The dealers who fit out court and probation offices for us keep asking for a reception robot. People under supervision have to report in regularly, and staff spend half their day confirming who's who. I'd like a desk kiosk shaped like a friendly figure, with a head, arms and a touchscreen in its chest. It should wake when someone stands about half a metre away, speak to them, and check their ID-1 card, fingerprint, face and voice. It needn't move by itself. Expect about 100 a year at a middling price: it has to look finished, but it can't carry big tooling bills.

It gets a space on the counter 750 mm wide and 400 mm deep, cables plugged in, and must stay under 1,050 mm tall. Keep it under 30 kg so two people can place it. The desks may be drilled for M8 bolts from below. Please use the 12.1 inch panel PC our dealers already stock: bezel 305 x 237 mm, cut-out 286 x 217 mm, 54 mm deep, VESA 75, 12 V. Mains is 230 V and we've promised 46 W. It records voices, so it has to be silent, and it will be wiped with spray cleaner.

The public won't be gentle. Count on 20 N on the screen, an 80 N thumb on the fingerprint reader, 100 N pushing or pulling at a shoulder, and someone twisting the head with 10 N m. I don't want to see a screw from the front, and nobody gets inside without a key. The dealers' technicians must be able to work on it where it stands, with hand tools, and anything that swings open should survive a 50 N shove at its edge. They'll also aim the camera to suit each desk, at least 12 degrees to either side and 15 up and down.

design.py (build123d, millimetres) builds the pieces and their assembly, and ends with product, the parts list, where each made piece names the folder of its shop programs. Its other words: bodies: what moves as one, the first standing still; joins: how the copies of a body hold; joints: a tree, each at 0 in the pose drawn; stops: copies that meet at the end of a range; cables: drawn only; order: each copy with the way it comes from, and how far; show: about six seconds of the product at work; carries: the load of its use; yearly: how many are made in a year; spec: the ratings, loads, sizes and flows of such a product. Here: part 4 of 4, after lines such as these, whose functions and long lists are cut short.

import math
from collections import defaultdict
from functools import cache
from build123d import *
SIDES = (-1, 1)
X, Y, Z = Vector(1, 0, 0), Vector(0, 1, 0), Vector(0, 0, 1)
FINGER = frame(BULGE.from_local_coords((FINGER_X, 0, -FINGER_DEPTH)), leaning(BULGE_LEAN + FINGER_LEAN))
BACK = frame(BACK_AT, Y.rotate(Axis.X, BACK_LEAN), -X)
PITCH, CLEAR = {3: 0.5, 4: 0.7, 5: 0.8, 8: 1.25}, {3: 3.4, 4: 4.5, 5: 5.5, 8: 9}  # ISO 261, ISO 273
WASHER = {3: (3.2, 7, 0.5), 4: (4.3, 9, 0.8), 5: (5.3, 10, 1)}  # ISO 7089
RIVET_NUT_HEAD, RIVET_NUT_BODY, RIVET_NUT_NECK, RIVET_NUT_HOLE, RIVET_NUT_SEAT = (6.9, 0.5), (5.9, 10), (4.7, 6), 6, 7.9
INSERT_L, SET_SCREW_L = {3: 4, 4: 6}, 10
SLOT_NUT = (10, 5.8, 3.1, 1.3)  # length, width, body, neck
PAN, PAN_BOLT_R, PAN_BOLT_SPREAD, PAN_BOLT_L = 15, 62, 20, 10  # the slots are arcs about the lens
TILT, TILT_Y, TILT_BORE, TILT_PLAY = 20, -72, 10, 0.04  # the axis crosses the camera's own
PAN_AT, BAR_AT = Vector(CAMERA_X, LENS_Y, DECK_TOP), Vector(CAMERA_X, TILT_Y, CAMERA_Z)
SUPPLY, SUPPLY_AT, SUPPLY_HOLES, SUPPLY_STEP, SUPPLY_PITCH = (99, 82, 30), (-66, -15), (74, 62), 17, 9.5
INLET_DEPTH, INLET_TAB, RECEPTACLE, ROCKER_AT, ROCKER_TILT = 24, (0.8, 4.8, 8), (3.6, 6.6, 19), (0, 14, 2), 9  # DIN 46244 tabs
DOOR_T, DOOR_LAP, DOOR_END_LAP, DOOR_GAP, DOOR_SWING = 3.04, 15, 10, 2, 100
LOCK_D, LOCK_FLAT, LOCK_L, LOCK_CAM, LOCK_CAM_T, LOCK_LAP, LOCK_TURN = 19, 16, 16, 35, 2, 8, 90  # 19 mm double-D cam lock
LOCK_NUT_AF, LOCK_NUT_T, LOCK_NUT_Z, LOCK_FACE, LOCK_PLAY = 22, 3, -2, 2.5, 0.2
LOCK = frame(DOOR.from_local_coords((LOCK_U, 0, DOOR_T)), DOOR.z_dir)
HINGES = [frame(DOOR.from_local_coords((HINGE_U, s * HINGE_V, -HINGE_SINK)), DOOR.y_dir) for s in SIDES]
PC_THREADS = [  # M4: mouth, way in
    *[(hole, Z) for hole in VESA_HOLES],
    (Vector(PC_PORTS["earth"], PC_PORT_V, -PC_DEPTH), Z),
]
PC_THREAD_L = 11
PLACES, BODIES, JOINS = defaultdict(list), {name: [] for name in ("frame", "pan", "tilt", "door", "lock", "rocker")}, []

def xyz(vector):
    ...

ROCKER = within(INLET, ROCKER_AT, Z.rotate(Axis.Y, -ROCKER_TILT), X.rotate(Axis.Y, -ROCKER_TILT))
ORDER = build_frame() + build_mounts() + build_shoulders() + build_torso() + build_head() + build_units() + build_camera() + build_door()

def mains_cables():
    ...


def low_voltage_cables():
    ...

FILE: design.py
def made(name, material, finish, *threads, **more):
    return name, {"folder": name.lower().replace(" ", "_"), "material": material, "finish": finish, **({"threads": list(threads)} if threads else {}), **more}


def bought(name, sold_as, material, finish, grams, *threads, **more):
    return name, {"bought": sold_as, "material": material, "finish": finish, "grams": grams, **({"threads": list(threads)} if threads else {}), **more}


def thread(d, start, end, pitch=None, male=False):
    return {"male": male, "d": d, "pitch": pitch or PITCH[d], "from": xyz(start), "to": xyz(end)}


def hinge(name, on, moves, at, axis, span, **more):
    return {"name": name, "type": "hinge", "on": on, "moves": moves, "at": xyz(at), "axis": list(axis), "range": list(span), **more}


PANEL_PC = "fanless panel PC, 12.1 inch 4:3 touch display, 12 V 30 W, 305 x 237 x 54, cut-out 286 x 217, VESA 75"
POWER_SUPPLY = "enclosed power supply 12 V 50 W, 4.2 A, 99 x 82 x 30"
MAINS_INLET = "IEC appliance inlet with switch and fuse, C14, 10 A, snap-in, 1.5 mm"
FINGERPRINT_UNIT = "optical fingerprint reader, 500 dpi, USB 5 V 0.12 A"
CAM_LOCK = "cam lock 19 x 16, cam 35, 2 keys, keyed alike"
RING_TERMINAL = "crimp ring terminal M4, red, 0.5-1.5 mm2"
ELECTRET = "electret microphone capsule 9.7 x 4.5, solder pads, -44 dB"

product = {
    "name": "Judicial service kiosk robot",
    "yearly": 100,
    "pieces": dict([
        *[made(name, "PVC", "white paint") for name in ("Torso shell", "Head shell", "Screen surround", "Left upper arm", "Right upper arm", "Left forearm", "Right forearm")],
        made("Service door", "aluminium 5052-H32", "white paint"),
        *[made(name, "PVC", "black paint") for name in ("Elbow", "Ear cover")],
        *[made(name, "ABS", "white plastic") for name in ("Sensor holder", "Voice bracket", "Visor carrier", "Lock keeper")],
        made("Reader clamp", "PETG", "white plastic"),
        made("Visor", "acrylic", "black plastic"),
        made("Camera ring", "brass C360", "chrome", inside="black paint"),
        made("Ballast", "mild steel S235", "dark grey paint"),
        *[made(name, "mild steel S235", "zinc steel") for name in ("Pan bracket", "Inclined support", "Anchor spacer", "Socket cap", "Jamb doubler")],
        made("Camera bar", "stainless steel 303", "stainless steel"),
        *[made(name, "aluminium 6063-T6", "aluminium") for name in ("Upright", "Long rail", "Short rail", "Fingerprint support")],
        *[made(name, "aluminium 6061-T6", "aluminium") for name in ("Shoulder plate", "Tilt clamp", "Camera hoop", "Wedge block", "Fingerprint holder", "Hinge arm", "Hinge block")],
        *[made(name, "aluminium 6061-T6", "aluminium") for name in ("Neck rod", "Shoulder socket", "Head socket")],
        *[made(name, "aluminium 5052-H32", "aluminium") for name in ("Reader plate", "Fingerprint link", "Head plate")],
        *[made(name, "galvanised steel DX51D", "zinc steel") for name in ("Shell tab", "Ear clamp", "Gear tray", "Supply plate", "Mains guard", "Port panel", "Stop plate", "Hoop strap")],
        made("Pad block", "acetal (POM)", "white plastic"),
        *[made(name, "foam", "black foam") for name in ("Reader pad", "Speaker pad", "Speaker gasket", "Bezel gasket")],
        *[made(name, "FR4", "green plastic") for name in ("Power board", "Amplifier board")],
        bought("PC case", PANEL_PC, "aluminium", "black paint", 2500, *[thread(4, mouth, mouth + way * PC_THREAD_L) for mouth, way in PC_THREADS]),
        bought("PC bezel", PANEL_PC, "aluminium", "aluminium", 390),
        bought("PC screen", PANEL_PC, "glass", "#12c4f5 plastic", 110),
        bought("Camera", "USB bullet camera, 2 megapixels, 76 degrees, 19 x 50, 5 V 0.2 A", "aluminium", "black paint", 30),
        bought("Camera window", "glass disc 30 x 2", "glass", "clear", 3),
        bought("Infrared sensor", "diffuse infrared sensor, 18 mm brass barrel x 70, nose 16.5, range 1000 mm, adjustable, NPN, 12 V 25 mA", "brass", "#1c0a18 plastic", 50),
        bought("Card reader", "contactless ID card reader 100 x 90 x 22, USB 5 V 0.3 A", "ABS", "dark grey plastic", 160),
        bought("Fingerprint reader", FINGERPRINT_UNIT, "ABS", "black plastic", 70),
        bought("Fingerprint ring", FINGERPRINT_UNIT, "ABS", "chrome", 6),
        bought("Voiceprint module", "voiceprint module with two microphone inputs, USB 5 V 0.1 A", "ABS", "dark grey plastic", 20),
        bought("Microphone", ELECTRET, "aluminium", "aluminium", 0.39),
        bought("Microphone back", ELECTRET, "FR4", "green plastic", 0.2),
        bought("Microphone boot", "rubber boot for a 9.7 mm microphone capsule, 12 x 6, spout for a 6 mm port", "rubber", "black rubber", 0.45),
        bought("Speaker", "boxed speaker 36 x 36 x 42, 16 ohm 1 W", "ABS", "black plastic", 50),
        bought("Power supply", POWER_SUPPLY, "aluminium", "aluminium", 230, *[thread(3, p.position, p.position + Z * 2) for p in GridLocations(*SUPPLY_HOLES, 2, 2)]),
        bought("Terminal cover", POWER_SUPPLY, "PC", "clear", 1.5),
        bought("Mains inlet", MAINS_INLET, "PA6", "black plastic", 27),
        bought("Mains rocker", MAINS_INLET, "PC", "red plastic", 1.5),
        bought("Network coupler", "RJ45 keystone coupler, snap-in", "ABS", "black plastic", 8),
        bought("Network plug", "RJ45 plug of a patch cord", "PC", "blue plastic", 4),
        bought("USB plug", "USB-A plug of a lead", "PVC", "black plastic", 5),
        bought("Terminal plug", "terminal plug 3.81 mm, 4 poles, 8 A", "PA6", "green plastic", 5),
        bought("Audio plug", "3.5 mm stereo jack plug", "PVC", "black plastic", 3),
        bought("Ring terminal", RING_TERMINAL, "copper", "tin", 0.56),
        bought("Ring sleeve", RING_TERMINAL, "PVC", "red plastic", 0.08),
        bought("Tab receptacle", "fully insulated crimp receptacle for a 4.8 x 0.8 tab, spring clip, 10 A", "PA6", "red plastic", 0.7),
        bought("Lock barrel", CAM_LOCK, "zinc", "chrome", 17.6, thread(LOCK_D, (0, 0, 0), Z * -LOCK_L, 1, True)),
        bought("Lock nut", CAM_LOCK, "steel", "zinc steel", 3.2, thread(LOCK_D, Z * LOCK_NUT_Z, Z * (LOCK_NUT_Z - LOCK_NUT_T), 1)),
        bought("Lock plug", CAM_LOCK, "zinc", "zinc steel", 22.5),
        bought("Corner bracket", "cast corner bracket 28 x 28 for profile 20", "aluminium", "aluminium", 11),
        bought("Slot nut", "hammer nut for profile 20, slot 6, M5, steel", "steel", "zinc steel", 1, thread(5, Z * SLOT_NUT[3], Z * -SLOT_NUT[2])),
        bought("Rivet nut", "blind rivet nut M4, reduced head, sheet 0.5-3, steel", "steel", "zinc steel", 1.1, thread(4, Z * (RIVET_NUT_HEAD[1] - RIVET_NUT_NECK[1]), Z * -RIVET_NUT_BODY[1])),
        bought("Blind rivet", "multigrip blind rivet 4 x 13, dome, aluminium, grip 3.5 to 9.5", "aluminium", "aluminium", 0.8, set=True),
        bought("Large washer", "large or penny washer M4, 16 x 1.2, zinc steel", "steel", "zinc steel", 1.75),
        bought("Foot", "rubber foot 20 x 10, screw hole M4, 9 kg", "rubber", "black rubber", 3),
        bought("Grommet", "nylon snap grommet, hole 16, bore 12.7, panel 4.8", "PA6", "black plastic", 0.8),
        bought("Toothed washer", "toothed lock washer DIN 6798 A 4.3", "steel", "zinc steel", 0.1),
        bought("Door bumper", "stick-on rubber door bumper 8 x 2.2", "rubber", "black rubber", 0.11),
        bought("Cable clip", "nylon P-clip 13 mm, 12 wide, M5, black", "PA6", "black plastic", 1.4),
        bought("Mains clip", "nylon P-clip 5 mm, 10 wide, M4, black", "PA6", "black plastic", 0.6),
        *[(f"Screw {size}", {"bought": f"ISO4762 {size}"}) for size in ("M3x16", "M3x30", "M4x8", "M4x10", "M4x12", "M4x16", "M4x20")],
        *[(f"Button screw {size}", {"bought": f"ISO7380 {size}"}) for size in ("M3x4", "M3x6", "M5x8", "M5x10", "M5x12", "M5x20")],
        *[(f"Countersunk screw {size}", {"bought": f"ISO10642 {size}"}) for size in ("M4x12", "M4x50")],
        *[(f"Washer M{size}", {"bought": f"ISO7089 M{size}"}) for size in WASHER],
        *[(f"Insert M{size}", {"bought": f"INSERT M{size}x{length}"}) for size, length in INSERT_L.items()],
        ("Pan bolt", {"bought": "ISO4017 M4x10"}),
        ("Set screw M4x10", {"bought": "ISO4026 M4x10"}),
        ("Nut M4", {"bought": "ISO4032 M4"}),
        *[(name, {"bought": "ISO2338 5x28"}) for name in ("Hinge pin", "Door stop pin")],
        ("Clinch nut", {"bought": "CLINCH M4"}),
        ("Standoff", {"bought": "STANDOFF M3x10"}),
        ("Earth stud", {"bought": "STUD M4x12"}),
        ("Door stud", {"bought": "STUD M4x15"}),
        ("Block stud", {"bought": "STUD M4x20"}),
        ("Stop pin", {"bought": "ISO2338 3x12"}),
    ]),
    "bodies": BODIES,
    "joins": JOINS,
    "joints": [  # all are worked by hand: the robot has no powered axis
        # The camera pans about its lens and tilts 16 behind it, so that the lens stays inside the ring at every setting
        hinge("camera pan", "frame", "pan", PAN_AT, Z, (-PAN, PAN), holds_by=["Pan bracket-1", "Shoulder plate-1"]),  # by friction under the two pan bolts
        hinge("camera tilt", "pan", "tilt", BAR_AT, X, (-TILT, TILT), holds_by=["Tilt clamp-1", "Camera bar-1"]),  # by friction, with the slit screwed shut
        hinge("door", "frame", "door", HINGES[0].origin, BACK.y_dir, (0, DOOR_SWING), holds_by="hand", after={"lock": LOCK_TURN}),
        hinge("lock", "door", "lock", LOCK.origin, LOCK.z_dir, (0, LOCK_TURN), holds_by=["Lock plug-1", "Lock barrel-1"]),  # by its wafers; the key isn't drawn
        hinge("mains switch", "frame", "rocker", ROCKER.origin, ROCKER.y_dir, (0, 2 * ROCKER_TILT), holds_by=["Mains rocker-1", "Mains inlet-1"]),
    ],
    "stops": [
        *[{"joint": "camera pan", "at": s * PAN, "between": ["Pan bolt-1", "Shoulder plate-1"]} for s in SIDES],
        *[{"joint": "camera tilt", "at": s * TILT, "between": ["Stop pin-1", "Pan bracket-1"]} for s in SIDES],
        {"joint": "door", "at": 0, "between": ["Door bumper-1", "Torso shell-1"]},
        *[{"joint": "door", "at": DOOR_SWING, "between": [f"Hinge arm-{k}", f"Door stop pin-{k}"]} for k in (1, 2)],
    ],
    # Rails. 230 V AC, 0.4 A: inlet, its T 2 A fuse and two-pole switch, brown and blue cores to the supply, clipped near both ends behind the mains guard.
    # Earth: from the inlet to the port panel's stud under a nut of its own, on to the tray's stud, and from there to supply, PC, ballast and door. The bare frame is bolted to the tray; 0 V is earthed at the supply.
    # 12 V, 4.2 A from the supply: red and black pair to the power board, which feeds the PC with its USB units (2.85 A), the amplifier (0.4 A) and the sensors (0.05 A).
    # 5 V from the PC's USB ports, one lead each: camera 0.2 A, card reader 0.3 A, fingerprint reader 0.12 A, voiceprint module 0.1 A (through the neck rod).
    # Infrared sensors: grey three-core leads to the power board's optocouplers, and from there one grey lead to the PC's digital inputs.
    # Microphones: a pair each to the voiceprint module. Speakers: a pair each through the neck rod from the amplifier, which the PC's line output feeds.
    # Network: patch cord from the rear coupler to the PC. Nothing is driven, so the mains switch is the only stop.
    # Mains cord, fuse link and the keyed JST plugs at the boards and at the voiceprint module, which pass the neck rod's bore, aren't drawn
    "cables": mains_cables() + low_voltage_cables(),
    "order": ORDER,
    "show": [
        {"move": {"mains switch": 2 * ROCKER_TILT}, "seconds": 0.3},
        {"light": True, "seconds": 0.4},
        {"move": {"camera pan": PAN, "camera tilt": -TILT}, "seconds": 0.8},
        {"move": {"camera pan": -PAN, "camera tilt": TILT}, "seconds": 0.8},
        {"move": {"camera pan": 0, "camera tilt": 0, "lock": LOCK_TURN}, "seconds": 0.7},
        {"move": {"door": DOOR_SWING}, "seconds": 1.4},
        {"move": {"door": 0}, "seconds": 1.3},
        {"move": {"lock": 0}, "seconds": 0.5},
    ],
    "carries": [{"on": ["PC screen-1"], "newtons": 20, "way": [0, 1, 0]}],  # a firm touch
    "spec": {
        "grams": 22000,
        "volts": 230,
        "watts": 46,
        "mates": [["Ballast-1", "M8"], ["PC case-1", "VESA 75"]],  # the bolts from the desk; the PC's mount
        "loads": [{"on": "Fingerprint reader-1", "newtons": 80, "way": [0, 1, 0], "at": xyz(FINGER.origin)}],  # a thumb pressed hard
    },
}
